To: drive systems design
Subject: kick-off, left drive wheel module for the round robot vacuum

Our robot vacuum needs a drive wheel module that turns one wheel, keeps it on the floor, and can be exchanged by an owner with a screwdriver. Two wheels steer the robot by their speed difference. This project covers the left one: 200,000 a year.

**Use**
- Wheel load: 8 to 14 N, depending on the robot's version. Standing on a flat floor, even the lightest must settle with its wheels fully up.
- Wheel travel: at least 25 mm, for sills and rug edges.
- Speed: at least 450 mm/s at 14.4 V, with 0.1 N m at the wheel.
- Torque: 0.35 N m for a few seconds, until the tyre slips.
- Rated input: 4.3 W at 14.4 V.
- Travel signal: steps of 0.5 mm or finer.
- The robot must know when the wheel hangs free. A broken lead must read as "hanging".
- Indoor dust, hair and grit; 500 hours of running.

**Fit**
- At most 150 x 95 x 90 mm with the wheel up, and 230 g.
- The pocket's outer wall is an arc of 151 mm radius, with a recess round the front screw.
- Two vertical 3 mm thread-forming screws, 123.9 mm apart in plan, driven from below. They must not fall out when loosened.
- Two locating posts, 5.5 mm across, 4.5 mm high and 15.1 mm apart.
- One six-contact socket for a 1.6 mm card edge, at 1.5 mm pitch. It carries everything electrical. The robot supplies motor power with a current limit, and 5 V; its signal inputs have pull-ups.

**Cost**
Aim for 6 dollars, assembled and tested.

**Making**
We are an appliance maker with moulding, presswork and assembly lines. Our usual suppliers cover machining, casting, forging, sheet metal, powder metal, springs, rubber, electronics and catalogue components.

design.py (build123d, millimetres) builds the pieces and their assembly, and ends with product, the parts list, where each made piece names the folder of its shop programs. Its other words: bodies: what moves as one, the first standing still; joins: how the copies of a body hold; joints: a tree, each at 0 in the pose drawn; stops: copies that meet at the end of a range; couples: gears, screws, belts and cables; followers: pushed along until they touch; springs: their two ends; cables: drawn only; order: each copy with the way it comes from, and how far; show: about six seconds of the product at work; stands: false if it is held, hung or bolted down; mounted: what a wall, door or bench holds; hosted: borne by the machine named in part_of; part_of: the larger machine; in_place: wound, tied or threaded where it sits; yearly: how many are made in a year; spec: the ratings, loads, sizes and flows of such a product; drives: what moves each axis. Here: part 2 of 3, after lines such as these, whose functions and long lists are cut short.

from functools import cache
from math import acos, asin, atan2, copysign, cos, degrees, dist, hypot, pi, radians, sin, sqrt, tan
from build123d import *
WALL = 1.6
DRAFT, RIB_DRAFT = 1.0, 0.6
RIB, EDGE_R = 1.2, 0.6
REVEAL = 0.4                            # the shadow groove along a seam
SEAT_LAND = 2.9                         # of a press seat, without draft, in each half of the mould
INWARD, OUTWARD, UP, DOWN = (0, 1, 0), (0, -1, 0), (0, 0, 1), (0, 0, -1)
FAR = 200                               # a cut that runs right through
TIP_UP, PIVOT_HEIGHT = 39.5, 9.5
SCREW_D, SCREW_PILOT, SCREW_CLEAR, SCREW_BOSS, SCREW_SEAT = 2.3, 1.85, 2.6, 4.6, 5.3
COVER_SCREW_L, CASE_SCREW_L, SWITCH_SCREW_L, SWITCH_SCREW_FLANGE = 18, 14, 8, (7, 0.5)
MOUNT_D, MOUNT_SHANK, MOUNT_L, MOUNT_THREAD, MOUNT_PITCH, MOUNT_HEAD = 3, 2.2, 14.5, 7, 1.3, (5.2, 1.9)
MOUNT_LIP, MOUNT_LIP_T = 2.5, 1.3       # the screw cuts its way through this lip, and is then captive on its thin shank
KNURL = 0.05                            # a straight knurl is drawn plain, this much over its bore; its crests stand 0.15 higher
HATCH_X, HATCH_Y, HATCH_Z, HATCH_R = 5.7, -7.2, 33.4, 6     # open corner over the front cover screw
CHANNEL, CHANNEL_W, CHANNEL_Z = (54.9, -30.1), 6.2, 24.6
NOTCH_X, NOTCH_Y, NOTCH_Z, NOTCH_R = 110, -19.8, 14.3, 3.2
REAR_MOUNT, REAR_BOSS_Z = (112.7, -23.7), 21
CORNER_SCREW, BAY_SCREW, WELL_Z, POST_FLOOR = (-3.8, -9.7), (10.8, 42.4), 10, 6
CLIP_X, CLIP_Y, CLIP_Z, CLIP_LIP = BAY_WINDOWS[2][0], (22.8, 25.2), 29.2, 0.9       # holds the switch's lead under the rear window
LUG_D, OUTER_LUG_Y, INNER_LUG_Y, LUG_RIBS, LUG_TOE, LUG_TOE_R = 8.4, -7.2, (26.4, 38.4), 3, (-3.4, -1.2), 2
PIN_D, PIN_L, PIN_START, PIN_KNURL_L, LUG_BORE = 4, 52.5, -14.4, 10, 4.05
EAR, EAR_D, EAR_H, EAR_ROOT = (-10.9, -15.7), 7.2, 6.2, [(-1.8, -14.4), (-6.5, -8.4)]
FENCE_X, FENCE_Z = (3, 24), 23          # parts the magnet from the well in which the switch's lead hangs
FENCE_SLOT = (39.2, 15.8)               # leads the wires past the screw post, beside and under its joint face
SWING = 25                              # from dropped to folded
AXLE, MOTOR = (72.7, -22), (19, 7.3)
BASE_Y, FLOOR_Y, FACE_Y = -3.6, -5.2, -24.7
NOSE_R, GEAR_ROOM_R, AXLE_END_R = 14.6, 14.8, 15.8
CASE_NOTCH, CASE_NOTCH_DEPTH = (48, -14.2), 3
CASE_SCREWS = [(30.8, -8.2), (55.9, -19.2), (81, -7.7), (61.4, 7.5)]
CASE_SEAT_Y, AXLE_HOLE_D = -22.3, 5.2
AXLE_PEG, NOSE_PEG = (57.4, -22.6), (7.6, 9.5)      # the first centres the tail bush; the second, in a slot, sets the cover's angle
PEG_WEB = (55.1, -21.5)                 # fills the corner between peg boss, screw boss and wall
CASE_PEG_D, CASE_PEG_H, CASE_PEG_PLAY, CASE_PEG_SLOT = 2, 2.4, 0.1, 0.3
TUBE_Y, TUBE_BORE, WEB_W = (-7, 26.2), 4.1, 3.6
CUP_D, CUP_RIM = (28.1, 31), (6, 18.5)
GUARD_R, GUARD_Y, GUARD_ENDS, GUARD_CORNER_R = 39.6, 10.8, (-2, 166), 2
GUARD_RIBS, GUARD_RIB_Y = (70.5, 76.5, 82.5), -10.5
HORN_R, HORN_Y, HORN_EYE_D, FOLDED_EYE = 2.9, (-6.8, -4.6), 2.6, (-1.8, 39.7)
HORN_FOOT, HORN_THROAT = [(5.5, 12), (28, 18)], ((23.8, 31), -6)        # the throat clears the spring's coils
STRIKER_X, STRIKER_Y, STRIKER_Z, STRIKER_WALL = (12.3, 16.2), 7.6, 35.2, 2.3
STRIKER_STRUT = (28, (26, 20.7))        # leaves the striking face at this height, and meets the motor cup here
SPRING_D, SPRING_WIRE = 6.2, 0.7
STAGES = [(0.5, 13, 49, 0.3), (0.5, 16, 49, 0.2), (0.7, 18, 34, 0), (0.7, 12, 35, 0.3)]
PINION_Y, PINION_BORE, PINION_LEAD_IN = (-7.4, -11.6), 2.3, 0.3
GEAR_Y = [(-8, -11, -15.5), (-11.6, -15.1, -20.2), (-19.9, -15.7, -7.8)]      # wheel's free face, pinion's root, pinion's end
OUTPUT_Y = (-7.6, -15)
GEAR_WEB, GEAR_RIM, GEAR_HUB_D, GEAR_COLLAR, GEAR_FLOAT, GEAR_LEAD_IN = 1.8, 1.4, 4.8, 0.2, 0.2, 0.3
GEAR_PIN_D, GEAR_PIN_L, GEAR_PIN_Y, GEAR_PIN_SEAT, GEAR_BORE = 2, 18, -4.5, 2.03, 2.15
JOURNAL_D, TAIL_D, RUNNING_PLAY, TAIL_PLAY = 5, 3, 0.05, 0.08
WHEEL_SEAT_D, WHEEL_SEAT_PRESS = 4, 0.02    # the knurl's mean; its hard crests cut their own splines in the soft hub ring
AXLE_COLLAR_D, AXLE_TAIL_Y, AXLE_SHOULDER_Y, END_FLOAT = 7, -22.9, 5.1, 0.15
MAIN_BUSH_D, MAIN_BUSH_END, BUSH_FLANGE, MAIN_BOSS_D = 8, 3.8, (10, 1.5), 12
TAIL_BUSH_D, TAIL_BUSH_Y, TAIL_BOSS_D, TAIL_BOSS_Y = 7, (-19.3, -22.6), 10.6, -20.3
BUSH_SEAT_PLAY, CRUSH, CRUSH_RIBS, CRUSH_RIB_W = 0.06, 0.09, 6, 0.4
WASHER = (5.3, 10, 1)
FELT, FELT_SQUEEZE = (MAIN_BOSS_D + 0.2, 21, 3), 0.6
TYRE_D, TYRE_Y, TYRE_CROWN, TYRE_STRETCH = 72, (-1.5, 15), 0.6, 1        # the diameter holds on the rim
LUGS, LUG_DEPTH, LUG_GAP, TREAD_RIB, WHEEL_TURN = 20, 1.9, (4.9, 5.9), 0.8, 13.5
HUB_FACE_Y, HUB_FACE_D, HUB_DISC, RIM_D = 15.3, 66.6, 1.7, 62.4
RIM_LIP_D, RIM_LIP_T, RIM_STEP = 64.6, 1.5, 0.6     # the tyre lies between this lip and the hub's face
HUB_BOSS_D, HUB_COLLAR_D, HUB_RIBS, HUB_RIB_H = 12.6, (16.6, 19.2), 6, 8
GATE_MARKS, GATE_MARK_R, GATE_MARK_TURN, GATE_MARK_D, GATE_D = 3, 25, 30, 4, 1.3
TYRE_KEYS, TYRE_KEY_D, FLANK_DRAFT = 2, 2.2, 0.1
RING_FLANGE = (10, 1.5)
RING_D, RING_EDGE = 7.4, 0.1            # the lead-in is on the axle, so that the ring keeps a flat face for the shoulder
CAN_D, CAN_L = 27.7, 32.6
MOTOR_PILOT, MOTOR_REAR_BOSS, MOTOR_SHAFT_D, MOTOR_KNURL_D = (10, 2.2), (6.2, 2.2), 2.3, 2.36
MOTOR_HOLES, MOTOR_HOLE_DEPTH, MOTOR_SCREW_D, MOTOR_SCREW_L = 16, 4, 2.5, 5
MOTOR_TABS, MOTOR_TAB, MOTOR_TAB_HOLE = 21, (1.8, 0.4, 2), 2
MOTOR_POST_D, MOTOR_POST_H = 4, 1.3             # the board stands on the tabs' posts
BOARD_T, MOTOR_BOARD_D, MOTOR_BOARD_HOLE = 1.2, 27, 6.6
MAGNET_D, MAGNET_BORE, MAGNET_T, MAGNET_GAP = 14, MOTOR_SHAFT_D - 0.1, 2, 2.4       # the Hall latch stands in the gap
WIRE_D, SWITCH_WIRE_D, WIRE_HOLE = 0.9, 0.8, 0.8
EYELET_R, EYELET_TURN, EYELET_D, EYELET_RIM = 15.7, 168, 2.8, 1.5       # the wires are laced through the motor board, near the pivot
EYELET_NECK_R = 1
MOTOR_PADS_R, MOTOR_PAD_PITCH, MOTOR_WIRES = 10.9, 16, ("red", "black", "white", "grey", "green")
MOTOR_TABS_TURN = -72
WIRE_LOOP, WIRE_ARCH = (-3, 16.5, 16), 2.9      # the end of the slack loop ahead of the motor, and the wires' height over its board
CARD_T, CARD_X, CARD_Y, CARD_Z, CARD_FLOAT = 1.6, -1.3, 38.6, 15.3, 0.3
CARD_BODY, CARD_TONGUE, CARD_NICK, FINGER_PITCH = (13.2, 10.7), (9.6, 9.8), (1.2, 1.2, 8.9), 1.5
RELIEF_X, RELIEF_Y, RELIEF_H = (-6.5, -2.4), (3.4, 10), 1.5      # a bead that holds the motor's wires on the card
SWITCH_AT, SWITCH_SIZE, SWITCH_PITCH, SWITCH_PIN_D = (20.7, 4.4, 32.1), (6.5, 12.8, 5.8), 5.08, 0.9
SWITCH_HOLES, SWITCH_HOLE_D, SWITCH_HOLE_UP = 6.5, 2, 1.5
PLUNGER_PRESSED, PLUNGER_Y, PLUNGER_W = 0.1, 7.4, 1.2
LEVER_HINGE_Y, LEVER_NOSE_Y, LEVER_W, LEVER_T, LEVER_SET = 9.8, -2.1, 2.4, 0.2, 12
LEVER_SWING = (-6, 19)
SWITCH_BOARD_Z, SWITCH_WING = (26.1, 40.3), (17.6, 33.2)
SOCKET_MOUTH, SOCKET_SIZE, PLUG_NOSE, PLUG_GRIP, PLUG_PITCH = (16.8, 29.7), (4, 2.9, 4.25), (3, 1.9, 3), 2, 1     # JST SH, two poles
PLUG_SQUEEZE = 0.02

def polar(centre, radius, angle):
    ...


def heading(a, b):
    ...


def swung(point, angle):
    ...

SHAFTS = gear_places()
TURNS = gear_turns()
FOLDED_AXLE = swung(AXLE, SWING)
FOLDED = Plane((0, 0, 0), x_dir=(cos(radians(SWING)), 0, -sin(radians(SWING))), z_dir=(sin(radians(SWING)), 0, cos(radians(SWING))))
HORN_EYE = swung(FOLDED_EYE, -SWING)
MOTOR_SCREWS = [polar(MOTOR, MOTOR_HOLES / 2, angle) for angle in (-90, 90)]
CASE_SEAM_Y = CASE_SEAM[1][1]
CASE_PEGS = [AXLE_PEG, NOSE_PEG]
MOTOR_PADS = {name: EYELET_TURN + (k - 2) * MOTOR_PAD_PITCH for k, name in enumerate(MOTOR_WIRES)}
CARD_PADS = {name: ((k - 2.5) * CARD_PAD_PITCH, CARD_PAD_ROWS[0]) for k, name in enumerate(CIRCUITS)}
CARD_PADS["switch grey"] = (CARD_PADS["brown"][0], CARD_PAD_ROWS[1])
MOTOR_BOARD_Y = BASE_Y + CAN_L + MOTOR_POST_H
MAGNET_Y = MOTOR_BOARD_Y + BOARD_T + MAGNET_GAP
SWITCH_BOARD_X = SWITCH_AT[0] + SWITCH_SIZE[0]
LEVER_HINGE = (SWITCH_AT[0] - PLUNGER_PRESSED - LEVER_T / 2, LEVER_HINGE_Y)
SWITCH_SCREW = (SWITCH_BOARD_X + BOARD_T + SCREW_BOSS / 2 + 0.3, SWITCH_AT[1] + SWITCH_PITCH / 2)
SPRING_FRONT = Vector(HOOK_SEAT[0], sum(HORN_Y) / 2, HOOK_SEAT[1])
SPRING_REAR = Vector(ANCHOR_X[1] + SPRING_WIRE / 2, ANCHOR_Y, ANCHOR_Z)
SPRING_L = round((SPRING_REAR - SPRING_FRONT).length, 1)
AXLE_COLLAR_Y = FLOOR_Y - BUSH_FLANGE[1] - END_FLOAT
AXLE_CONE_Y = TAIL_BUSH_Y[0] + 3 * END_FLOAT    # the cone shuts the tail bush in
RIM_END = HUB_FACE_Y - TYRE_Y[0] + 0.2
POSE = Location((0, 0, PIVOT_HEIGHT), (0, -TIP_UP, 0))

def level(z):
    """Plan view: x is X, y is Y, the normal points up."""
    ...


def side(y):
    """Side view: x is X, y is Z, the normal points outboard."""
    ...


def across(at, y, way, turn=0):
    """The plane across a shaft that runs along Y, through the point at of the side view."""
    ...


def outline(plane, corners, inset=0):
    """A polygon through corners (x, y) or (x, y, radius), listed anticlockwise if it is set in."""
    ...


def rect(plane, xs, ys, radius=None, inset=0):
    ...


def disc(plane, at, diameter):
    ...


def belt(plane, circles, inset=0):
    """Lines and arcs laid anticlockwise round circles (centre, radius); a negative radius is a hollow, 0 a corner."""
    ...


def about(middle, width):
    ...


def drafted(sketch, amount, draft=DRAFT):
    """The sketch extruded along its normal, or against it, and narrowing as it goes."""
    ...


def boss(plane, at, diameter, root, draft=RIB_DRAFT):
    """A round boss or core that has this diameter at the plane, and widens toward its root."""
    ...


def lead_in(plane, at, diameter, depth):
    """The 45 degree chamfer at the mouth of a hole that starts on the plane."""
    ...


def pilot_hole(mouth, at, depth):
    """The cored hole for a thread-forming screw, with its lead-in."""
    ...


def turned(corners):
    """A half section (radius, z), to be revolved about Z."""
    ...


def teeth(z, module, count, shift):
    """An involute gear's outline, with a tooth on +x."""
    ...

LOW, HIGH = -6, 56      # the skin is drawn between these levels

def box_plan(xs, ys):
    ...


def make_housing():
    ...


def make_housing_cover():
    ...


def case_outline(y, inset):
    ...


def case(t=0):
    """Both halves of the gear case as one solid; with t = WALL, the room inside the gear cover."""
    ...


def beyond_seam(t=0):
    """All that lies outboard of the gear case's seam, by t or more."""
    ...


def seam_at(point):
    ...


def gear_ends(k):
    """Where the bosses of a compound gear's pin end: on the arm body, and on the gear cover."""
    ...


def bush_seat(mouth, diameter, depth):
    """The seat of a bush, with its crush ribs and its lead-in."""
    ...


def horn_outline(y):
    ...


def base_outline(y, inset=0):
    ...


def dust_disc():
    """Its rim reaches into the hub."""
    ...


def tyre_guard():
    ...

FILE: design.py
@cache
def make_arm_body():
    to_motor, deep = heading((0, 0), MOTOR), CASE_SEAM_Y - 1
    with BuildPart() as arm:
        # Gear case, with the horn for the spring and the gussets of the guard
        add(case())
        extrude(horn_outline(HORN_Y[1]), amount=HORN_Y[1] - HORN_Y[0])
        for x in GUARD_RIBS:
            tip = FOLDED_AXLE[1] + sqrt(GUARD_R ** 2 - (x - FOLDED_AXLE[0]) ** 2) - 0.6
            plane = Plane(FOLDED.x_dir * (x - RIB / 2), x_dir=(0, 1, 0), z_dir=FOLDED.x_dir)
            root = FOLDED_AXLE[1] + 22 - (x - GUARD_RIBS[0]) * 1.3
            with BuildPart():
                extrude(outline(plane, [(FLOOR_Y, root - 2), (FLOOR_Y, tip), (FLOOR_Y - 0.5, tip), (GUARD_RIB_Y, root + 1), (GUARD_RIB_Y, root - 2)]), amount=RIB)
                add(drafted(outline(side(FLOOR_Y), [swung(p, -SWING) for p in box_plan(about(x, RIB), (0, HIGH))]), FLOOR_Y - GUARD_RIB_Y, RIB_DRAFT), mode=Mode.INTERSECT)
        add(drafted(case_outline(deep, WALL), deep - FLOOR_Y, RIB_DRAFT), mode=Mode.SUBTRACT)
        for at in CASE_SCREWS:
            add(boss(side(deep), at, SCREW_BOSS, deep - FLOOR_Y))
        for at in CASE_PEGS:
            add(boss(side(deep), at, CASE_PEG_D + 1.8, deep - FLOOR_Y))
        add(boss(side(deep), PEG_WEB, CASE_PEG_D, deep - FLOOR_Y))
        add(beyond_seam(), mode=Mode.SUBTRACT)
        for at in CASE_PEGS:
            add(across(at, seam_at(at), OUTWARD) * rod(CASE_PEG_D, -1, CASE_PEG_H, 0.3))
        for k, at in enumerate(SHAFTS[1:4]):
            add(boss(side(gear_ends(k)[0]), at, SCREW_BOSS, gear_ends(k)[0] - FLOOR_Y))
        # Base plate, tyre guard, dust disc and the boss of the main bush
        extrude(base_outline(FLOOR_Y), amount=-WALL)
        add(tyre_guard())
        add(dust_disc())
        boss_end = MAIN_BUSH_END - 0.4
        add(boss(side(boss_end), AXLE, MAIN_BOSS_D - 0.2, boss_end - BASE_Y))
        # Motor cup with its slanting rim, and the web to the pivot tube
        with BuildPart():
            add(boss(side(CUP_RIM[1] + 2), MOTOR, CUP_D[1] - 0.4, CUP_RIM[1] + 2 - BASE_Y))
            web = Plane(side(BASE_Y).location * Location((0, 0, 0), (0, 0, to_motor)))
            add(drafted(rect(web, (0, hypot(*MOTOR)), about(0, WEB_W)), BASE_Y - CUP_RIM[1] - 2, RIB_DRAFT))
            add(boss(side(BASE_Y), MOTOR, CUP_D[0] - 0.2, BASE_Y - CUP_RIM[1] - 3), mode=Mode.SUBTRACT)
            tilt = (CUP_RIM[1] - CUP_RIM[0]) / CUP_D[1]
            split(bisect_by=Plane((MOTOR[0], sum(CUP_RIM) / 2, MOTOR[1]), z_dir=(tilt * cos(radians(to_motor)), 1, tilt * sin(radians(to_motor)))), keep=Keep.BOTTOM)
        extrude(disc(side(FLOOR_Y), MOTOR, CUP_D[1] + 0.1), amount=-WALL)
        extrude(rect(web, (0, hypot(*MOTOR) - NOSE_R + 0.5), about(0, WEB_W)), amount=BASE_Y - TUBE_Y[0])
        revolve(outline(Plane.XY, [(0, TUBE_Y[0]), (LUG_D / 2 - 0.05, TUBE_Y[0]), (LUG_D / 2, BASE_Y), (LUG_D / 2 - 0.3, TUBE_Y[1]), (0, TUBE_Y[1])]), Axis.Y)
        # The striker, a cored frame on horn and cup, ends the drop and works the switch
        with BuildPart():
            (x0, x1), tip, (knee, toe) = STRIKER_X, STRIKER_Y, STRIKER_STRUT
            frame = [(x1, STRIKER_Z), (x0, STRIKER_Z), HORN_FOOT[0], (toe[0], HORN_FOOT[0][1]), toe, (x1, knee, 5)]
            add(drafted(outline(side(HORN_Y[1]), frame), HORN_Y[1] - tip, RIB_DRAFT))
            apex = Axis(HORN_FOOT[0], Vector(x0, STRIKER_Z) - HORN_FOOT[0]).intersect(Axis(toe, Vector(x1, knee) - toe))
            core = [(apex.X, apex.Y, STRIKER_WALL + 0.8), HORN_FOOT[0], (toe[0], HORN_FOOT[0][1]), toe]
            add(drafted(outline(side(tip), core, STRIKER_WALL), tip - HORN_Y[1], RIB_DRAFT), mode=Mode.SUBTRACT)
            extrude(disc(side(tip), MOTOR, CUP_D[1] - 1), amount=tip - HORN_Y[1], mode=Mode.SUBTRACT)
        # Holes
        extrude(disc(side(TUBE_Y[1]), (0, 0), TUBE_BORE), amount=TUBE_Y[1] - TUBE_Y[0], mode=Mode.SUBTRACT)
        add([lead_in(side(y), (0, 0), TUBE_BORE, depth) for y, depth in zip(TUBE_Y, (-0.3, 0.3))], mode=Mode.SUBTRACT)
        add(bush_seat(side(FLOOR_Y), MAIN_BUSH_D, FLOOR_Y - boss_end), mode=Mode.SUBTRACT)
        add(boss(side(FLOOR_Y + 2 * SEAT_LAND), AXLE, MAIN_BUSH_D + 2 * BUSH_SEAT_PLAY, -5), mode=Mode.SUBTRACT)
        extrude(disc(side(BASE_Y), MOTOR, MOTOR_PILOT[0] + 0.1), amount=WALL, mode=Mode.SUBTRACT)
        for at in MOTOR_SCREWS:
            extrude(disc(side(BASE_Y), at, MOTOR_SCREW_D + 0.3), amount=WALL, mode=Mode.SUBTRACT)
        extrude(disc(side(HORN_Y[1]), HORN_EYE, HORN_EYE_D), amount=HORN_Y[1] - HORN_Y[0], mode=Mode.SUBTRACT)
        add(lead_in(side(HORN_Y[0]), HORN_EYE, HORN_EYE_D, -0.4), mode=Mode.SUBTRACT)
        for k, at in enumerate(SHAFTS[1:4]):
            extrude(disc(side(GEAR_PIN_Y), at, GEAR_PIN_SEAT), amount=10, mode=Mode.SUBTRACT)
            add(lead_in(side(gear_ends(k)[0]), at, GEAR_PIN_SEAT, -0.3), mode=Mode.SUBTRACT)
        add([pilot_hole(side(CASE_SEAM_Y), at, CASE_SEAM_Y - FLOOR_Y + 1) for at in CASE_SCREWS], mode=Mode.SUBTRACT)
    return arm.part


def case_notch(t):
    """The ledge in the gear cover's lower edge."""
    x, z = CASE_NOTCH
    return drafted(rect(side(FACE_Y - 1), (x - 25, x), (z - 10, z), inset=-t), -CASE_NOTCH_DEPTH - 1 - t, 3)


def motor_screw_wells(t):
    """The wells over the motor screws, whose heads plug their lower ends; with t, their walls too."""
    return [boss(side(BASE_Y - MOTOR_PILOT[1] - 0.2), at, SCREW_SEAT + 2 * t, 20) for at in MOTOR_SCREWS]


@cache
def gear_cover_outside():
    """The gear cover as the mould's cavity forms it."""
    with BuildPart() as body:
        add(case())
        add(case_notch(0), mode=Mode.SUBTRACT)
        for at in CASE_SCREWS:
            add(boss(side(CASE_SEAT_Y), at, SCREW_BOSS - 0.1, CASE_SEAT_Y - CASE_SEAM_Y))
            add(boss(side(CASE_SEAT_Y), at, SCREW_SEAT - 0.1, 5, DRAFT), mode=Mode.SUBTRACT)
        add(boss(side(TAIL_BUSH_Y[1]), AXLE, AXLE_HOLE_D, 3), mode=Mode.SUBTRACT)
        add(motor_screw_wells(0), mode=Mode.SUBTRACT)
    return body.part


@cache
def make_gear_cover():
    with BuildPart() as room:
        add(case(WALL))
        add(case_notch(WALL), mode=Mode.SUBTRACT)
        with BuildPart(mode=Mode.SUBTRACT):
            # Bosses of screws, pegs, gear pins and tail bush
            for at in CASE_SCREWS:
                add(boss(side(CASE_SEAM_Y), at, SCREW_BOSS, 12))
                add(boss(side(CASE_SEAT_Y + WALL), at, SCREW_SEAT + 2 * RIB, 6))
            for at in CASE_PEGS:
                add(boss(side(seam_at(at)), at, CASE_PEG_D + 2.1, 18))
            add(boss(side(CASE_SEAM_Y), PEG_WEB, CASE_PEG_D, 18))
            for k, at in enumerate(SHAFTS[1:4]):
                add(boss(side(gear_ends(k)[1]), at, SCREW_BOSS, 12))
            add(boss(side(TAIL_BOSS_Y), AXLE, TAIL_BOSS_D, 6))
            add(motor_screw_wells(0.95))
    with BuildPart() as cover:
        add(gear_cover_outside())
        with BuildPart(mode=Mode.INTERSECT):
            # The seam has a shadow groove
            add(beyond_seam())
            extrude(case_outline(0, REVEAL), amount=30, mode=Mode.INTERSECT)
            add(beyond_seam(REVEAL))
            add(motor_screw_wells(1))
        add(room.part, mode=Mode.SUBTRACT)
        for at in CASE_SCREWS:
            add(boss(side(CASE_SEAT_Y), at, SCREW_CLEAR - 0.1, CASE_SEAT_Y - CASE_SEAM_Y), mode=Mode.SUBTRACT)
        peg_hole = CASE_PEG_D + CASE_PEG_PLAY
        with BuildSketch(side(seam_at(NOSE_PEG))):
            with Locations(NOSE_PEG):
                SlotCenterToCenter(CASE_PEG_SLOT, peg_hole, rotation=heading(NOSE_PEG, AXLE_PEG))
        extrude(amount=CASE_PEG_H + 0.4, mode=Mode.SUBTRACT)
        extrude(disc(side(CASE_SEAM_Y), AXLE_PEG, peg_hole), amount=CASE_PEG_H + 0.4, mode=Mode.SUBTRACT)
        add(lead_in(side(CASE_SEAM_Y), AXLE_PEG, peg_hole, 0.3), mode=Mode.SUBTRACT)
        for k, at in enumerate(SHAFTS[1:4]):
            extrude(disc(side(GEAR_PIN_Y - GEAR_PIN_L - 0.2), at, GEAR_PIN_SEAT), amount=-10, mode=Mode.SUBTRACT)
            add(lead_in(side(gear_ends(k)[1]), at, GEAR_PIN_SEAT, 0.4), mode=Mode.SUBTRACT)
        add(bush_seat(side(TAIL_BOSS_Y), TAIL_BUSH_D, TAIL_BOSS_Y - TAIL_BUSH_Y[1]), mode=Mode.SUBTRACT)
    return cover.part


# ---- Gears, axle, pivot pin and bearings

def root_radius(module, count, shift):
    return module * (count / 2 - 1.25 + shift)


def make_pinion():
    module, count, _, shift = STAGES[0]
    with BuildPart() as pinion:
        extrude(teeth(0, module, count, shift), amount=PINION_Y[0] - PINION_Y[1])
        Cylinder(PINION_BORE / 2, FAR, mode=Mode.SUBTRACT)
        add(lead_in(level(0), (0, 0), PINION_BORE, PINION_LEAD_IN), mode=Mode.SUBTRACT)
    return pinion.part


def compound_gear(k):
    """The wheel of stage k, with the pinion of the next stage on it; the wheel's free face is z = 0."""
    (module, _, count, shift), (next_module, next_count, _, next_shift) = STAGES[k:k + 2]
    width, length = (abs(y - GEAR_Y[k][0]) for y in GEAR_Y[k][1:])
    hub, rim, pinion_root = GEAR_HUB_D / 2, root_radius(module, count, -shift) - GEAR_RIM, root_radius(next_module, next_count, next_shift)
    with BuildPart() as gear:
        extrude(teeth(0, module, count, -shift), amount=width)
        extrude(teeth(width, next_module, next_count, next_shift), amount=length - width)
        extrude(disc(level(0), (0, 0), GEAR_HUB_D), amount=-GEAR_COLLAR)
        revolve(turned([(hub, 0), (rim, 0), (rim - 0.2, width - GEAR_WEB, 0.5), (hub + 0.1, width - GEAR_WEB, 0.5)]), Axis.Z, mode=Mode.SUBTRACT)
        if pinion_root > 5:     # a thick pinion is cored from its end
            revolve(turned([(hub + 0.1, width), (pinion_root - GEAR_RIM - 0.1, width), (pinion_root - GEAR_RIM, length), (hub, length)]), Axis.Z, mode=Mode.SUBTRACT)
        Cylinder(GEAR_BORE / 2, FAR, mode=Mode.SUBTRACT)
        add([lead_in(level(-GEAR_COLLAR), (0, 0), GEAR_BORE, GEAR_LEAD_IN), lead_in(level(length), (0, 0), GEAR_BORE, -GEAR_LEAD_IN)], mode=Mode.SUBTRACT)
    return gear.part


def make_first_gear():
    return compound_gear(0)


def make_second_gear():
    return compound_gear(1)


def make_third_gear():
    return compound_gear(2)


def make_output_gear():
    module, _, count, shift = STAGES[3]
    width, hub, rim = OUTPUT_Y[0] - OUTPUT_Y[1], JOURNAL_D / 2 + 2.2, root_radius(module, count, -shift) - GEAR_RIM
    deep = (width - GEAR_WEB - 0.2) / 2
    with BuildPart() as gear:
        extrude(teeth(0, module, count, -shift), amount=width)
        for face, floor in ((0, deep), (width, width - deep)):
            revolve(turned([(hub, face), (rim, face), (rim - 0.2, floor, 0.6), (hub + 0.2, floor, 0.6)]), Axis.Z, mode=Mode.SUBTRACT)
        Cylinder(JOURNAL_D / 2, FAR, mode=Mode.SUBTRACT)
        add(lead_in(level(0), (0, 0), JOURNAL_D, GEAR_LEAD_IN), mode=Mode.SUBTRACT)
    return gear.part


def axle_section(stock=0):
    """Half section (radius, Y) from the tail to the wheel end; stock lies on the two ground journals."""
    tail, journal = (TAIL_D - TAIL_PLAY) / 2 + stock, (JOURNAL_D - RUNNING_PLAY) / 2 + stock
    knurl, seat, collar = (JOURNAL_D + KNURL) / 2, (WHEEL_SEAT_D + WHEEL_SEAT_PRESS) / 2, AXLE_COLLAR_D / 2
    return [(0, AXLE_TAIL_Y), (TAIL_D / 2 - 0.4, AXLE_TAIL_Y), (tail, AXLE_TAIL_Y + 0.4), (tail, AXLE_CONE_Y), (knurl, OUTPUT_Y[1]), (knurl, OUTPUT_Y[0]),
            (collar, OUTPUT_Y[0]), (collar, AXLE_COLLAR_Y), (journal, AXLE_COLLAR_Y), (journal, AXLE_SHOULDER_Y), (seat, AXLE_SHOULDER_Y),
            (seat, HUB_FACE_Y - 0.6), (WHEEL_SEAT_D / 2 - 0.3, HUB_FACE_Y), (0, HUB_FACE_Y)]


def make_axle():
    """The seats of gear and hub ring are knurled. The ring stops on the square shoulder as a flat ram meets the axle's end, which is flush with it."""
    with BuildPart() as axle:
        revolve(turned(axle_section()), Axis.Z)
    return axle.part


def pivot_pin_section():
    shank, knurl, start = PIN_D / 2, (LUG_BORE + KNURL) / 2, PIN_L - PIN_KNURL_L
    return [(0, 0), (shank - 0.3, 0), (shank, 0.6), (shank, start - 0.3), (knurl, start), (knurl, PIN_L - 0.3), (knurl - 0.3, PIN_L), (0, PIN_L)]


def make_pivot_pin():
    """Its inboard end is knurled."""
    with BuildPart() as pin:
        revolve(turned(pivot_pin_section()), Axis.Z)
    return pin.part


def bush_section(bore, outside, start, end):
    r0, r1 = bore / 2, outside / 2
    return [(r1, end - 0.3), (r1 - 0.3, end), (r0 + 0.2, end), (r0, end - 0.2), (r0, start + 0.2), (r0 + 0.2, start)]


def make_main_bush():
    flange_d, flange_t = BUSH_FLANGE
    with BuildPart() as bush:
        revolve(turned([*bush_section(JOURNAL_D, MAIN_BUSH_D, -flange_t, MAIN_BUSH_END - FLOOR_Y), (flange_d / 2, -flange_t), (flange_d / 2, 0), (MAIN_BUSH_D / 2, 0)]), Axis.Z)
    return bush.part


def make_tail_bush():
    with BuildPart() as bush:
        revolve(turned([*bush_section(TAIL_D, TAIL_BUSH_D, 0, TAIL_BUSH_Y[0] - TAIL_BUSH_Y[1]), (TAIL_BUSH_D / 2, 0)]), Axis.Z)
    return bush.part


def flat_ring(bore, outside, thickness):
    with BuildPart() as ring:
        with BuildSketch():
            Circle(outside / 2)
            Circle(bore / 2, mode=Mode.SUBTRACT)
        extrude(amount=thickness)
    return ring.part


def make_dust_ring():
    return flat_ring(*FELT)


def make_thrust_washer():
    return flat_ring(*WASHER)


# ---- Wheel: the hub's flat face is z = 0, and z points outboard

def make_hub():
    collar_end, boss_end = HUB_FACE_Y - BASE_Y - FELT[2] + FELT_SQUEEZE, HUB_FACE_Y - AXLE_SHOULDER_Y
    rim, lip, seat_end, (c0, c1), hub = RIM_D / 2, RIM_LIP_D / 2, RIM_END - RIM_LIP_T, (d / 2 for d in HUB_COLLAR_D), HUB_BOSS_D / 2
    with BuildPart() as wheel:
        revolve(turned([(0, 0), (HUB_FACE_D / 2, 0, 0.4), (HUB_FACE_D / 2, HUB_DISC - FLANK_DRAFT), (rim, HUB_DISC),
                        (rim, seat_end), (lip, seat_end + FLANK_DRAFT), (lip - 0.1, RIM_END, 0.5),
                        (rim - WALL + RIM_STEP, RIM_END), (rim - WALL + RIM_STEP, RIM_END - RIM_STEP), (rim - WALL, RIM_END - RIM_STEP), (rim - WALL - 0.2, HUB_DISC, 0.6),
                        (c1 + 0.15, HUB_DISC, 0.4), (c1, collar_end), (c0, collar_end), (c0 - 0.15, HUB_DISC),
                        (hub + 0.1, HUB_DISC), (hub, boss_end), (0, boss_end)]), Axis.Z)
        with PolarLocations(0, HUB_RIBS):
            add(drafted(rect(level(HUB_DISC), (hub - 1, rim - 1), about(0, RIB)), HUB_RIB_H, RIB_DRAFT))
        with PolarLocations(GATE_MARK_R, GATE_MARKS, GATE_MARK_TURN):
            add(boss(level(0.4), (0, 0), GATE_MARK_D / 2 + 0.6, -0.4, 60), mode=Mode.SUBTRACT)
            add(boss(level(0), (0, 0), GATE_D, 0.4, 20))
        add(boss(level(RING_FLANGE[1]), (0, 0), RING_FLANGE[0] + 0.05, -RING_FLANGE[1], 2), mode=Mode.SUBTRACT)
        with BuildSketch(level(HUB_DISC / 2)):
            with PolarLocations(rim - 0.2, TYRE_KEYS):
                Circle(TYRE_KEY_D / 2)
        extrude(amount=seat_end + 2 * FLANK_DRAFT - HUB_DISC / 2)
        extrude(disc(level(0), (0, 0), RING_D - KNURL), amount=boss_end, mode=Mode.SUBTRACT)
        add([lead_in(level(RING_FLANGE[1]), (0, 0), RING_D - KNURL, 0.4), boss(level(RING_FLANGE[1] + 2 * SEAT_LAND), (0, 0), RING_D + 0.05, 5)], mode=Mode.SUBTRACT)
    return wheel.part


def hub_ring_section():
    """Half section (radius, z), from the bore at the flange round to the bore at the axle's shoulder."""
    (flange_d, flange_t), bore, length = RING_FLANGE, WHEEL_SEAT_D / 2, HUB_FACE_Y - AXLE_SHOULDER_Y
    return [(bore, 0), (flange_d / 2, 0), (flange_d / 2, flange_t), (RING_D / 2, flange_t), (RING_D / 2, length - 0.4), (RING_D / 2 - 0.4, length), (bore + RING_EDGE, length), (bore, length - RING_EDGE)]


def make_hub_ring():
    """Its shank is knurled, and goes into the hub at any angle."""
    with BuildPart() as ring:
        revolve(turned(hub_ring_section()), Axis.Z)
    return ring.part


def make_tyre():
    """It is moulded small, stretched over the rim's lip, and has its full diameter on the rim. It is drawn as moulded"""
    z0, z1 = HUB_FACE_Y - TYRE_Y[1], HUB_FACE_Y - TYRE_Y[0]
    middle, top, bore = (z0 + z1) / 2, (TYRE_D - TYRE_STRETCH * RIM_D / TYRE_D) / 2, (RIM_D - TYRE_STRETCH) / 2
    floor, recess, rebate, seat_end = top - LUG_DEPTH, (HUB_FACE_D - TYRE_STRETCH) / 2, (RIM_LIP_D - TYRE_STRETCH) / 2, RIM_END - RIM_LIP_T
    with BuildPart() as tyre:
        with BuildSketch(Plane.XZ) as section:
            with BuildLine():
                ThreePointArc((top - TYRE_CROWN, z0), (top, middle), (top - TYRE_CROWN, z1))
                Polyline((top - TYRE_CROWN, z1), (rebate, z1), (rebate, seat_end), (bore, seat_end),
                         (bore, HUB_DISC), (recess, HUB_DISC), (recess, z0), (top - TYRE_CROWN, z0))
            make_face()
            fillet(section.vertices().group_by(Axis.X)[-1], 0.5)
        revolve(axis=Axis.Z)
        # Two rows of gaps, half a pitch apart, leave the lugs
        for way, start in ((-1, 0), (1, 180 / LUGS)):
            with BuildSketch(level(middle + way * TREAD_RIB / 2)):
                with PolarLocations(0, LUGS, start):
                    add(outline(Plane.XY, [(floor, -LUG_GAP[0] / 2, 0.4), (top + 0.5, -LUG_GAP[1] / 2), (top + 0.5, LUG_GAP[1] / 2), (floor, LUG_GAP[0] / 2, 0.4)]))
            extrude(amount=way * (z1 - z0), mode=Mode.SUBTRACT)
        with BuildSketch(level(HUB_DISC)):
            with PolarLocations(bore - 0.2, TYRE_KEYS):
                Circle(TYRE_KEY_D / 2)
        extrude(amount=seat_end - HUB_DISC, mode=Mode.SUBTRACT)
    return tyre.part


def make_spring():
    """Its envelope from hook to hook, round the horn's eye and the anchor"""
    return flat_ring(SPRING_D - 2 * SPRING_WIRE, SPRING_D, SPRING_L)


# ---- Boards

def motor_board_holes():
    """Name: (x, y, diameter), seen from the magnet's side."""
    tabs = {name: (*polar((0, 0), MOTOR_TABS / 2, turn - MOTOR_TABS_TURN), MOTOR_TAB_HOLE) for name, turn in (("tab +", 180), ("tab -", 0))}
    return {**{name: (*polar((0, 0), MOTOR_PADS_R, -angle), WIRE_HOLE) for name, angle in MOTOR_PADS.items()}, **tabs}

def switch_board_holes():
    """Name: (x, y, diameter), seen from the switch, whose middle is the origin."""
    return {name: ((k - 1) * SWITCH_PITCH, 0, SWITCH_PIN_D + 0.2) for k, name in enumerate(("common", "open", "closed"))}


def on_switch_board(y, z):
    return SWITCH_AT[1] - y, z - SWITCH_AT[2]


def switch_board_corners():
    """Its upper edge stands in the housing's slot; a wing under the motor bay's roof carries the socket."""
    (y0, y1), (z0, z1), (wing_y, wing_z) = about(SWITCH_AT[1], SWITCH_SIZE[1]), SWITCH_BOARD_Z, SWITCH_WING
    return [(*on_switch_board(y, z), *r) for y, z, *r in [(wing_y, z0), (y0, z0), (y0, z1), (y1, z1), (y1, wing_z, 0.55), (wing_y, wing_z)]]


def card_corners():
    """A T with a nick in each side; the lower edge's middle is the origin."""
    (w, h), (tongue_w, tongue_h), (nick_w, nick_h, nick_y) = CARD_BODY, CARD_TONGUE, CARD_NICK
    half = [(w / 2, 0), (w / 2, nick_y - nick_h / 2), (w / 2 - nick_w, nick_y - nick_h / 2, 0.55), (w / 2 - nick_w, nick_y + nick_h / 2, 0.55),
            (w / 2, nick_y + nick_h / 2), (w / 2, h), (tongue_w / 2, h, 0.55), (tongue_w / 2, h + tongue_h - 0.5), (tongue_w / 2 - 0.5, h + tongue_h)]
    return half + [(-x, *rest) for x, *rest in half[::-1]]


def bare_board(shape, thickness, holes):
    with BuildPart() as board:
        extrude(shape, amount=thickness)
        for x, y, diameter in holes:
            with Locations((x, y, thickness)):
                Hole(diameter / 2)
    return board.part


def motor_board_cut_outs():
    return [(0, 0, MOTOR_BOARD_HOLE), (*polar((0, 0), EYELET_R, -EYELET_TURN), EYELET_D)]


def make_motor_board():
    """Round, with a necked lug for the eyelet; as the arm folds, the lug passes under the edge card, wherever that floats."""
    with BuildSketch() as shape:
        Circle(MOTOR_BOARD_D / 2)
        with Locations(eyelet := polar((0, 0), EYELET_R, -EYELET_TURN)):
            Circle(EYELET_D / 2 + EYELET_RIM)
        fillet(shape.vertices().sort_by_distance((*eyelet, 0))[:2], EYELET_NECK_R)
    return bare_board(shape.sketch, BOARD_T, [*motor_board_cut_outs(), *motor_board_holes().values()])


def make_switch_board():
    return bare_board(outline(Plane.XY, switch_board_corners()), BOARD_T, switch_board_holes().values())


def make_edge_card():
    return bare_board(outline(Plane.XY, card_corners()), CARD_T, [(*at, WIRE_HOLE) for at in CARD_PADS.values()])


# ---- Bought parts

def make_motor():
    """The face is z = 0, and z points to the rear end; RS-365: two M2.5 holes 16 apart, pilot 10, shaft 2.3."""
    r, (pilot_d, pilot_h), (rear_d, rear_h) = CAN_D / 2, MOTOR_PILOT, MOTOR_REAR_BOSS
    bore = MOTOR_SHAFT_D / 2 + 0.02
    with BuildPart() as motor:
        revolve(turned([(bore, -pilot_h), (pilot_d / 2, -pilot_h, 0.6), (pilot_d / 2, 0), (r, 0, 1), (r, CAN_L - 2.4), (r - 0.3, CAN_L - 2.4), (r - 0.3, CAN_L),
                        (rear_d / 2, CAN_L), (rear_d / 2, CAN_L + rear_h, 0.4), (bore, CAN_L + rear_h)]), Axis.Z)
        with BuildSketch(level(CAN_L)):
            with PolarLocations(MOTOR_TABS / 2, 2, -MOTOR_TABS_TURN):
                Circle(MOTOR_POST_D / 2)
        extrude(amount=MOTOR_POST_H)
        with BuildSketch(level(CAN_L + MOTOR_POST_H)):
            with PolarLocations(MOTOR_TABS / 2, 2, -MOTOR_TABS_TURN):
                Rectangle(MOTOR_TAB[1], MOTOR_TAB[0])
        extrude(amount=MOTOR_TAB[2])
        with BuildSketch():
            with PolarLocations(MOTOR_HOLES / 2, 2, 90):
                Circle(MOTOR_SCREW_D / 2)
        extrude(amount=MOTOR_HOLE_DEPTH, mode=Mode.SUBTRACT)
    return motor.part


def rod(diameter, start, end, edge):
    with BuildPart() as pin:
        extrude(disc(level(start), (0, 0), diameter), amount=end - start)
        chamfer(pin.edges().filter_by(GeomType.CIRCLE), edge)
    return pin.part


def make_motor_shaft():
    """Its front end has a straight knurl for the pinion."""
    with BuildPart() as shaft:
        add(rod(MOTOR_SHAFT_D, PINION_Y[1] - BASE_Y, MAGNET_Y + MAGNET_T - BASE_Y, 0.2))
        extrude(disc(level(PINION_Y[0] - BASE_Y), (0, 0), MOTOR_KNURL_D), amount=PINION_Y[1] - PINION_Y[0] + 0.5)
    return shaft.part


def make_magnet():
    return flat_ring(MAGNET_BORE, MAGNET_D, MAGNET_T)


def make_gear_pin():
    return rod(GEAR_PIN_D, 0, GEAR_PIN_L, GEAR_PIN_D / 10)


def make_drop_switch():
    """Subminiature microswitch, in the module's axes; the middle of its front face is the origin."""
    deep, long, high = SWITCH_SIZE
    hinge = (LEVER_HINGE[0] - SWITCH_AT[0], LEVER_HINGE[1] - SWITCH_AT[1])
    with BuildPart() as switch:
        extrude(rect(Plane.YZ, about(0, long), about(0, high), 0.3), amount=deep)
        for y in (-SWITCH_PITCH, 0, SWITCH_PITCH):
            extrude(disc(Plane.YZ.offset(deep), (y, 0), SWITCH_PIN_D), amount=BOARD_T + 1)
        for y in about(0, SWITCH_HOLES):
            extrude(disc(level(-high / 2), (deep - SWITCH_HOLE_UP, y), SWITCH_HOLE_D), amount=high, mode=Mode.SUBTRACT)
        # The lever's root lies in a channel, the plunger in a pocket
        plunger = PLUNGER_Y - SWITCH_AT[1]
        extrude(rect(Plane.YZ, (plunger - 2.5, hinge[1] + 0.6), about(0, LEVER_W + 0.2)), amount=0.5, mode=Mode.SUBTRACT)
        extrude(rect(Plane.YZ, about(plunger, PLUNGER_W + 1), about(0, LEVER_W + 0.2)), amount=1.5, mode=Mode.SUBTRACT)
        for z in (-high / 2 + 0.3, LEVER_W / 2 + 0.1):      # cheeks of the lever's hinge
            extrude(rect(level(z), (hinge[0] - 0.8, 0), about(hinge[1], 1.6)), amount=(high - LEVER_W) / 2 - 0.4)
        extrude(disc(level(-high / 2 + 0.3), hinge, 0.7), amount=high - 0.6, mode=Mode.SUBTRACT)
    return switch.part


def make_switch_lever():
    """The switch's lever with its formed nose, and the plunger under its knee; the hinge is the origin."""
    nose, plunger = (STRIKER_X[1] - 0.02 - LEVER_HINGE[0] + 1, LEVER_NOSE_Y - LEVER_HINGE_Y), PLUNGER_Y - LEVER_HINGE_Y
    knee, heel, t = plunger - PLUNGER_W / 2, nose[1] + 1 - LEVER_T, LEVER_T / 2
    back = (heel - knee) * tan(radians(LEVER_SET))
    with BuildPart() as lever:
        with BuildSketch():
            Circle(0.5)
            add(outline(Plane.XY, [(-t, 0), (-t, knee), (back - t, heel), (back + t, heel), (t, knee), (t, 0)]))
            add(rect(Plane.XY, (0, 1.1), about(plunger, PLUNGER_W)))
            add(belt(Plane.XY, [(nose, 1), ((back + t, nose[1] - 1), 0), ((back + t, nose[1] + 1), 0)]))
            add(belt(Plane.XY, [(nose, 1 - LEVER_T), ((1, nose[1] - 1 + LEVER_T), 0), ((1, heel), 0)]), mode=Mode.SUBTRACT)
        extrude(amount=LEVER_W / 2, both=True)
        Cylinder(0.3, SWITCH_SIZE[2] - 0.6)
    return lever.part


def plug_outline(inset=0):
    """Two cut corners key the plug."""
    (x0, x1), (y0, y1) = about(0, PLUG_NOSE[0]), about(0, PLUG_NOSE[1])
    return outline(Plane.XY, [(x0, y0), (x1, y0), (x1, y1 - 0.5), (x1 - 0.5, y1), (x0 + 0.5, y1), (x0, y1 - 0.5)], inset)


def make_switch_socket():
    """The middle of its mouth is the origin, and the plug comes from +z."""
    wide, high, deep = SOCKET_SIZE
    with BuildPart() as socket:
        extrude(rect(Plane.XY, about(0, wide), about(0, high)), amount=-deep)
        extrude(plug_outline(PLUG_SQUEEZE), amount=-PLUG_NOSE[2], mode=Mode.SUBTRACT)
    return socket.part


def make_switch_plug():
    with BuildPart() as plug:
        extrude(plug_outline(), amount=-PLUG_NOSE[2])
        chamfer(plug.edges().group_by(Axis.Z)[0], 0.3)
        extrude(rect(Plane.XY, about(0, SOCKET_SIZE[0]), about(0, SOCKET_SIZE[1] - 0.2)), amount=PLUG_GRIP)
    return plug.part


def make_strain_relief():
    """In the card's axes; the wires lie embedded in it."""
    with BuildPart() as bead:
        extrude(rect(level(CARD_T), RELIEF_X, RELIEF_Y, 1), amount=RELIEF_H)
        fillet(bead.edges().group_by(Axis.Z)[-1], EDGE_R)
    return bead.part


def pan_screw(head_d, head_h, shank):
    """A cross-recessed pan head on a shank, given as (radius, z) from the head to the tip."""
    r = head_d / 2
    with BuildPart() as screw:
        revolve(turned([(0, head_h), (r * 0.66, head_h, r * 0.5), (r, head_h * 0.55, r * 0.2), (r, 0), *shank, (0, shank[-1][1])]), Axis.Z)
        for plane in (Plane.XZ, Plane.YZ):
            extrude(outline(plane, [(-r * 0.6, head_h), (-r * 0.2, head_h * 0.3), (r * 0.2, head_h * 0.3), (r * 0.6, head_h)]), amount=r * 0.13, both=True, mode=Mode.SUBTRACT)
    return screw.part


def tapping_screw(length):
    return pan_screw(4.4, 1.9, [(SCREW_D / 2, 0), (SCREW_D / 2, 1.85 - length), (0.25, -length)])


def make_cover_screw():
    return tapping_screw(COVER_SCREW_L)


def make_gearbox_screw():
    return tapping_screw(CASE_SCREW_L)


def make_switch_screw():
    """Its flange reaches under the switch board's edge."""
    flange_d, flange_t = SWITCH_SCREW_FLANGE
    with BuildPart() as screw:
        add(tapping_screw(SWITCH_SCREW_L))
        extrude(disc(level(0), (0, 0), flange_d), amount=flange_t)
    return screw.part


def make_motor_screw():
    return pan_screw(5, 2.1, [(MOTOR_SCREW_D / 2, 0), (MOTOR_SCREW_D / 2, 0.3 - MOTOR_SCREW_L), (0.95, -MOTOR_SCREW_L)])


def make_mounting_screw():
    """Captive: a thin shank, and a coarse thread at the tip only; its crests are rings"""
    core, start = MOUNT_SHANK / 2, MOUNT_THREAD - MOUNT_L
    crests = [(r, start - (k + f) * MOUNT_PITCH) for k in range(int(MOUNT_THREAD / MOUNT_PITCH)) for r, f in ((core, 0), (MOUNT_D / 2, 0.3), (MOUNT_D / 2, 0.7))]
    return pan_screw(*MOUNT_HEAD, [(core, 0), *crests, (core, -MOUNT_L)])


# ---- Assembly


def on_shaft(at, y, way, turn=0):
    return POSE * across(at, y, way, turn).location


def upright(at, z, way):
    return POSE * Plane((*at, z), x_dir=(1, 0, 0), z_dir=way).location


def point(x, y, z):
    return [round(v, 3) for v in (POSE * Location((x, y, z))).position]


def way(x, y, z):
    return [round(v, 5) for v in Vector(x, y, z).normalized().rotate(Axis.Y, -TIP_UP)]


CARD_PLANE = Plane((CARD_X - CARD_T / 2, CARD_Y, CARD_Z), x_dir=(0, 1, 0), z_dir=(1, 0, 0))
SWITCH_BOARD_PLANE = Plane((SWITCH_BOARD_X + BOARD_T, *SWITCH_AT[1:]), x_dir=(0, -1, 0), z_dir=(-1, 0, 0))
SPRING_PLANE = Plane(SPRING_FRONT, x_dir=(SPRING_REAR - SPRING_FRONT).cross(Vector(UP)), z_dir=SPRING_REAR - SPRING_FRONT)
SOCKET_PLANE = Plane((SWITCH_BOARD_X - SOCKET_SIZE[1] / 2, *SOCKET_MOUTH), x_dir=DOWN, z_dir=INWARD)
REAR_SCREW_Z = NOTCH_Z - WALL + MOUNT_LIP_T + MOUNT_THREAD - MOUNT_L     # it hangs on its lip until it is driven

if __name__ == "__main__":
    gear_pin, gearbox_screw, cover_screw, motor_screw, mounting_screw = make_gear_pin(), make_gearbox_screw(), make_cover_screw(), make_motor_screw(), make_mounting_screw()
    assembly = Compound(children=[
        POSE * make_housing(),  # Housing-1
        POSE * make_housing_cover(),  # Housing cover-1
        upright(CORNER_SCREW, HATCH_Z, UP) * cover_screw,  # Cover screw-1
        upright(CHANNEL, CHANNEL_Z, UP) * cover_screw,  # Cover screw-2
        upright(BAY_SCREW, WELL_Z, DOWN) * cover_screw,  # Cover screw-3
        upright(EAR, 0, DOWN) * mounting_screw,  # Mounting screw-1
        upright(REAR_MOUNT, REAR_SCREW_Z, DOWN) * mounting_screw,  # Mounting screw-2
        on_shaft((0, 0), PIN_START, INWARD) * make_pivot_pin(),  # Pivot pin-1
        POSE * CARD_PLANE.location * make_edge_card(),  # Edge card-1
        POSE * CARD_PLANE.location * make_strain_relief(),  # Strain relief-1
        POSE * SWITCH_BOARD_PLANE.location * make_switch_board(),  # Switch board-1
        POSE * Location(SWITCH_AT) * make_drop_switch(),  # Drop switch-1
        POSE * Location((*LEVER_HINGE, SWITCH_AT[2])) * make_switch_lever(),  # Switch lever-1
        POSE * SOCKET_PLANE.location * make_switch_socket(),  # Switch socket-1
        POSE * SOCKET_PLANE.location * make_switch_plug(),  # Switch plug-1
        upright(SWITCH_SCREW, SWITCH_BOARD_Z[0], DOWN) * make_switch_screw(),  # Switch screw-1
        POSE * SPRING_PLANE.location * make_spring(),  # Spring-1
        POSE * make_arm_body(),  # Arm body-1
        POSE * make_gear_cover(),  # Gear cover-1
        *[on_shaft(at, CASE_SEAT_Y, OUTWARD) * gearbox_screw for at in CASE_SCREWS],  # Gearbox screw
        on_shaft(MOTOR, BASE_Y, INWARD) * make_motor(),  # Motor-1
        *[on_shaft(at, FLOOR_Y, OUTWARD) * motor_screw for at in MOTOR_SCREWS],  # Motor screw
        on_shaft(MOTOR, MOTOR_BOARD_Y, INWARD) * make_motor_board(),  # Motor board-1
        on_shaft(MOTOR, BASE_Y, INWARD) * make_motor_shaft(),  # Motor shaft-1
        on_shaft(MOTOR, MAGNET_Y, INWARD) * make_magnet(),  # Magnet-1
        on_shaft(MOTOR, PINION_Y[0], OUTWARD, TURNS[0]) * make_pinion(),  # Pinion-1
        *[on_shaft(at, GEAR_PIN_Y, OUTWARD) * gear_pin for at in SHAFTS[1:4]],  # Gear pin
        on_shaft(SHAFTS[1], GEAR_Y[0][0], OUTWARD, TURNS[1]) * make_first_gear(),  # First gear-1
        on_shaft(SHAFTS[2], GEAR_Y[1][0], OUTWARD, TURNS[2]) * make_second_gear(),  # Second gear-1
        on_shaft(SHAFTS[3], GEAR_Y[2][0], INWARD, TURNS[3]) * make_third_gear(),  # Third gear-1
        on_shaft(AXLE, OUTPUT_Y[0], OUTWARD, TURNS[4]) * make_output_gear(),  # Output gear-1
        on_shaft(AXLE, 0, INWARD) * make_axle(),  # Axle-1
        on_shaft(AXLE, FLOOR_Y, INWARD) * make_main_bush(),  # Main bush-1
        on_shaft(AXLE, TAIL_BUSH_Y[0], OUTWARD) * make_tail_bush(),  # Tail bush-1
        on_shaft(AXLE, BASE_Y, INWARD) * make_dust_ring(),  # Dust ring-1
        on_shaft(AXLE, MAIN_BUSH_END + END_FLOAT, INWARD) * make_thrust_washer(),  # Thrust washer-1
        on_shaft(AXLE, HUB_FACE_Y, OUTWARD, WHEEL_TURN) * make_hub(),  # Hub-1
        on_shaft(AXLE, HUB_FACE_Y, OUTWARD, WHEEL_TURN) * make_hub_ring(),  # Hub ring-1
        on_shaft(AXLE, HUB_FACE_Y, OUTWARD, WHEEL_TURN) * make_tyre(),  # Tyre-1
    ])


def cable(name, diameter, run):
    return {"d": diameter, "finish": f"{name.split()[-1]} plastic", "through": [[body, point(*at), way(*to)] for body, at, to in run]}


def card_pad(name):
    x, y = CARD_PADS[name]
    return Vector(CARD_X + CARD_T / 2, CARD_Y + x, CARD_Z + y)


def motor_wire(k, name):
    """Flat along the card, outboard in a slack loop beside the pivot, back through the eyelet, and in a fixed arch to its pad on the motor board."""
    start, face, (loop_x, loop_y, loop_z) = card_pad(name) + Vector(WIRE_D / 2, 0, 0), MOTOR_BOARD_Y + BOARD_T, WIRE_LOOP
    lane = start.Z + (k + 0.3) * (WIRE_D + 0.1)
    eyelet = polar(polar(MOTOR, EYELET_R, EYELET_TURN), (EYELET_D - WIRE_D) / 2 - 0.1, EYELET_TURN + (k - 2) * 360 / len(MOTOR_WIRES))
    hole, pad = (Vector(x, face, z) for x, z in (eyelet, polar(MOTOR, MOTOR_PADS_R, MOTOR_PADS[name])))
    return cable(name, WIRE_D, [
        ("housing", start, (0, -1, min(k, 1) * 0.7 + 0.2)), ("housing", (start.X, MOTOR_BOARD_Y, lane), OUTWARD),
        ("housing", (loop_x, loop_y + 4.5, lane), OUTWARD), ("housing", (loop_x, loop_y - k * (WIRE_D + 0.1), loop_z), DOWN),
        ("arm", hole - Vector(INWARD) * 3, INWARD), ("arm", hole, INWARD),
        ("arm", (hole + pad) / 2 + Vector(INWARD) * WIRE_ARCH, pad - hole), ("arm", pad, OUTWARD)])


def switch_wire(k, name):
    """From the card through the fence, in a service loop down its well, and through the clip under the roof to the plug."""
    start, apart = card_pad(name), k * (SWITCH_WIRE_D + 0.2)
    clip = (CLIP_X[0] + 0.5 + apart, sum(CLIP_Y) / 2, CLIP_Z + SWITCH_WIRE_D / 2 + 0.1)
    plug = (SOCKET_PLANE.origin.X, SOCKET_MOUTH[0] + PLUG_GRIP, SOCKET_MOUTH[1] + PLUG_PITCH * (0.5 - k))
    loop = [((16.8 - apart, 40, 9), DOWN), ((22, 44.3, 3.2 - apart), (1, 0, 0)), ((27.3 + apart, 42, 9), UP), ((27 + apart, 41, 22), (0, -0.3, 1)), ((26.5 + apart, 35, 27), (0, -1, 0.3))]
    slot, post = (FENCE_X[0] + WALL / 2, FENCE_SLOT[0], start.Z - 1), (BAY_SCREW[0], FENCE_SLOT[0], FENCE_SLOT[1] - apart)
    run = [(start, (1, 0, 0)), (slot, (1, 0, -0.3)), (post, (1, 0, -0.4)), *loop, (clip, OUTWARD), (plug, OUTWARD)]
    return cable(name, SWITCH_WIRE_D, [("housing", at, to) for at, to in run])


def made(folder, material, finish, **more):
    return {"folder": folder, "material": material, "finish": finish, **more}


def put(copies, side_from=None, travel=None):
    return {"put": copies, "from": way(*side_from), "travel": travel} if side_from else {"put": copies}


def copies(name, count):
    return [f"{name}-{k + 1}" for k in range(count)]


def hinge(name, on, at, **more):
    return {"name": name, "type": "hinge", "on": on, "moves": name, "at": point(at[0], 0, at[1]), "axis": way(*OUTWARD), **more}


GREY, BLACK = "#5c6163 plastic", "#1d1d1f plastic"
MOTOR_NAME = "brushed DC motor RS-365, 14.4 V 10200 rpm idle, 0.3 A rated, 1.5 A stalled, with 2.3 shaft, knurled in front, and rear extension"
SWITCH_NAME = "subminiature microswitch 12.8 x 5.8 x 6.5, 30 V 0.1 A, changeover, with formed spring lever"
TRAIN = [("rotor", "Pinion-1"), ("first gear", "First gear-1"), ("second gear", "Second gear-1"), ("third gear", "Third gear-1"), ("wheel", "Output gear-1")]

product = {
    "name": "Robot vacuum drive wheel module, left",
    "yearly": 200000,
    "part_of": "robot vacuum cleaner",
    "stands": False,
    "mounted": ["Housing-1"],       # the chassis' pocket locates it, and the captive screws in the ear and the rear boss hold it
    "pieces": {
        "Housing": made("housing", "ABS", GREY),
        "Housing cover": made("housing_cover", "ABS", GREY),
        "Arm body": made("arm_body", "PC-ABS", BLACK),
        "Gear cover": made("gear_cover", "PC-ABS", BLACK),
        "Hub": made("hub", "ABS", "#2a2a2c plastic"),
        "Tyre": made("tyre", "rubber NR", "#28282c rubber"),
        "Hub ring": made("hub_ring", "cold-heading steel C10C", "zinc steel"),
        "Axle": made("axle", "bolt steel 23MnB4", "steel"),
        "Pivot pin": made("pivot_pin", "cold-heading steel C10C", "zinc steel"),
        "Main bush": made("main_bush", "sintered bronze", "bronze"),
        "Tail bush": made("tail_bush", "sintered bronze", "bronze"),
        "Dust ring": made("dust_ring", "felt", "grey felt"),
        "Pinion": made("pinion", "brass C360", "brass"),
        "First gear": made("first_gear", "acetal (POM)", "white plastic"),
        "Second gear": made("second_gear", "PA6", "#e6dfc8 plastic"),
        "Third gear": made("third_gear", "acetal (POM)", "white plastic"),
        "Output gear": made("output_gear", "PA6-GF30", "#e6dfc8 plastic"),
        "Spring": made("spring", "spring steel", "steel"),
        "Edge card": made("edge_card", "FR4", "green"),
        "Motor board": made("motor_board", "FR4", "green"),
        "Switch board": made("switch_board", "FR4", "green"),
        "Motor": {"bought": MOTOR_NAME, "material": "steel", "finish": "zinc steel", "grams": 54,
                  "threads": [{"male": False, "d": MOTOR_SCREW_D, "pitch": 0.45, "from": [0, y, 0], "to": [0, y, MOTOR_HOLE_DEPTH]} for y in about(0, MOTOR_HOLES)]},
        "Motor shaft": {"bought": MOTOR_NAME, "material": "steel", "finish": "steel", "grams": 1.2},      # the armature's mass is counted with the can
        "Magnet": {"bought": f"push-on encoder magnet {MAGNET_D} x {MAGNET_T} for a {MOTOR_SHAFT_D} mm shaft, rubber-bonded ferrite, 8 poles",
                   "material": "bonded ferrite", "finish": "dark grey plastic", "grams": 1.1},
        "Drop switch": {"bought": SWITCH_NAME, "material": "PBT-GF30", "finish": "black plastic", "grams": 0.6},
        "Switch lever": {"bought": SWITCH_NAME, "material": "stainless spring steel 301", "finish": "steel", "grams": 0.1},
        "Switch socket": {"bought": "JST SM02B-SRSS-TB side-entry socket, 2 poles, 1 A", "material": "PA6", "finish": "white plastic", "grams": 0.06},
        "Switch plug": {"bought": "JST SHR-02V-S keyed crimp plug, 2 poles, 1 A", "material": "PBT-GF30", "finish": "white plastic", "grams": 0.04},
        "Strain relief": {"bought": "bead of neutral-cure RTV silicone adhesive", "material": "silicone", "finish": "white rubber", "grams": 0.04},
        "Gear pin": {"bought": f"hardened dowel pin ISO 8734 {GEAR_PIN_D} x {GEAR_PIN_L}", "material": "bearing steel 100Cr6", "finish": "steel", "grams": 0.44},
        "Thrust washer": {"bought": f"NYLON M{JOURNAL_D}"},
        "Cover screw": {"bought": f"TAPPING {SCREW_D}x{COVER_SCREW_L}"},
        "Gearbox screw": {"bought": f"TAPPING {SCREW_D}x{CASE_SCREW_L}"},
        "Switch screw": {"bought": f"thread-forming flange head screw {SCREW_D} x {SWITCH_SCREW_L}", "material": "steel", "finish": "zinc steel", "grams": 0.4,
                         "threads": [{"male": True, "d": SCREW_D, "pitch": -1, "from": [0, 0, 0], "to": [0, 0, 1.85 - SWITCH_SCREW_L]}]},
        "Motor screw": {"bought": f"ISO7045 M{MOTOR_SCREW_D}x{MOTOR_SCREW_L}"},       # bought with a locking patch on its thread
        "Mounting screw": {"bought": f"captive thread-forming pan head screw {MOUNT_D} x {MOUNT_L}, yellow zinc",
                           "material": "steel", "finish": "brass", "grams": 0.7, "hosted": True,
                           "threads": [{"male": True, "d": MOUNT_D, "pitch": -MOUNT_PITCH, "from": [0, 0, MOUNT_THREAD - MOUNT_L], "to": [0, 0, -MOUNT_L]}]},
    },
    "bodies": {
        "housing": ["Housing-1", "Housing cover-1"],
        "arm": ["Arm body-1", "Gear cover-1", *copies("Gearbox screw", len(CASE_SCREWS)), "Motor-1", *copies("Motor screw", 2), "Motor board-1",
                *copies("Gear pin", 3), "Main bush-1", "Tail bush-1", "Dust ring-1"],
        "wheel": ["Axle-1", "Output gear-1", "Hub ring-1", "Hub-1", "Tyre-1", "Thrust washer-1"],
        "third gear": ["Third gear-1"],
        "second gear": ["Second gear-1"],
        "first gear": ["First gear-1"],
        "rotor": ["Motor shaft-1", "Pinion-1", "Magnet-1"],
        "switch lever": ["Switch lever-1"],
    },
    # The tyre is stretched in between the hub's flanges and keyed, and the gear pins are shut in between their two seats; neither has a join
    "joins": [
        ["Pivot pin-1", "Housing cover-1", "press"],
        ["Main bush-1", "Arm body-1", "press"], ["Tail bush-1", "Gear cover-1", "press"],
        ["Pinion-1", "Motor shaft-1", "press"], ["Magnet-1", "Motor shaft-1", "press"],
        ["Output gear-1", "Axle-1", "press"], ["Hub ring-1", "Axle-1", "press"], ["Hub ring-1", "Hub-1", "press"],
        ["Motor board-1", "Motor-1", "solder"], ["Drop switch-1", "Switch board-1", "solder"],
        ["Switch socket-1", "Switch board-1", "solder"], ["Switch plug-1", "Switch socket-1", "press"], ["Strain relief-1", "Edge card-1", "glue"],
    ],
    "joints": [
        hinge("arm", "housing", (0, 0), range=[0, SWING]),
        *[hinge(name, "arm", at) for (name, _), at in zip(TRAIN, SHAFTS)],
        {"name": "switch lever", "type": "hinge", "on": "housing", "moves": "switch lever", "at": point(*LEVER_HINGE, SWITCH_AT[2]), "axis": way(*DOWN), "range": list(LEVER_SWING)},
    ],
    # Dropped, the striker meets the ribbed bar under the deck; folded, the tyre guard meets the pad in the bulge.
    "stops": [{"joint": "arm", "at": 0, "between": ["Arm body-1", "Housing-1"]}, {"joint": "arm", "at": SWING, "between": ["Arm body-1", "Housing-1"]}],
    "couples": [{"follows": fast[0], "drive": slow[0], "ratio": -wheel / pinion, "between": [fast[1], slow[1]]}
                for (_, pinion, wheel, _), fast, slow in zip(STAGES, TRAIN, TRAIN[1:])][::-1],
    "followers": [{"joint": "switch lever", "between": ["Switch lever-1", "Arm body-1"], "toward": 1}],
    "springs": [{"copy": "Spring-1", "from": ["arm", point(*SPRING_FRONT)], "to": ["housing", point(*SPRING_REAR)]}],
    # The motor gives 3 mN m at 0.3 A and 8500 rpm, and 18.5 stalled; the train multiplies this by 63.6 at 70%. 133 rpm is 500 mm/s.
    # Running takes 0.1 N m. The tyre slips at 0.35 N m and 0.7 A: a load of a few seconds, which the robot ends by its current limit.
    "drives": [{"joint": "wheel", "by": ["Motor-1", "Motor shaft-1"], "rated": 0.13, "peak": 0.82, "speed": 800}],
    # Rails, all from the robot through the edge card: 14.4 V from its H-bridge, 0.3 A running and 1.5 A stalled; 5 V, 10 mA.
    # Motor: H-bridge, red and black, to the motor board. Shorting the bridge is its only brake.
    # Hall latch on the motor board: white 5 V, grey ground, green to a counter input with a pull-up; 509 edges a wheel turn.
    # Drop switch: brown to an input with a pull-up, grey ground, on its normally closed contact, so a broken lead or loose plug reads as dropped.
    # The striker meets the lever 7 degrees before the drop stop and opens the contact 3.6 degrees (2 mm at the lever's nose) before it,
    # and the robot cuts the bridge. The fuse and the current limit are the robot's.
    "cables": [*(motor_wire(k, name) for k, name in enumerate(MOTOR_WIRES)), *(switch_wire(k, name) for k, name in enumerate(("brown", "switch grey")))],
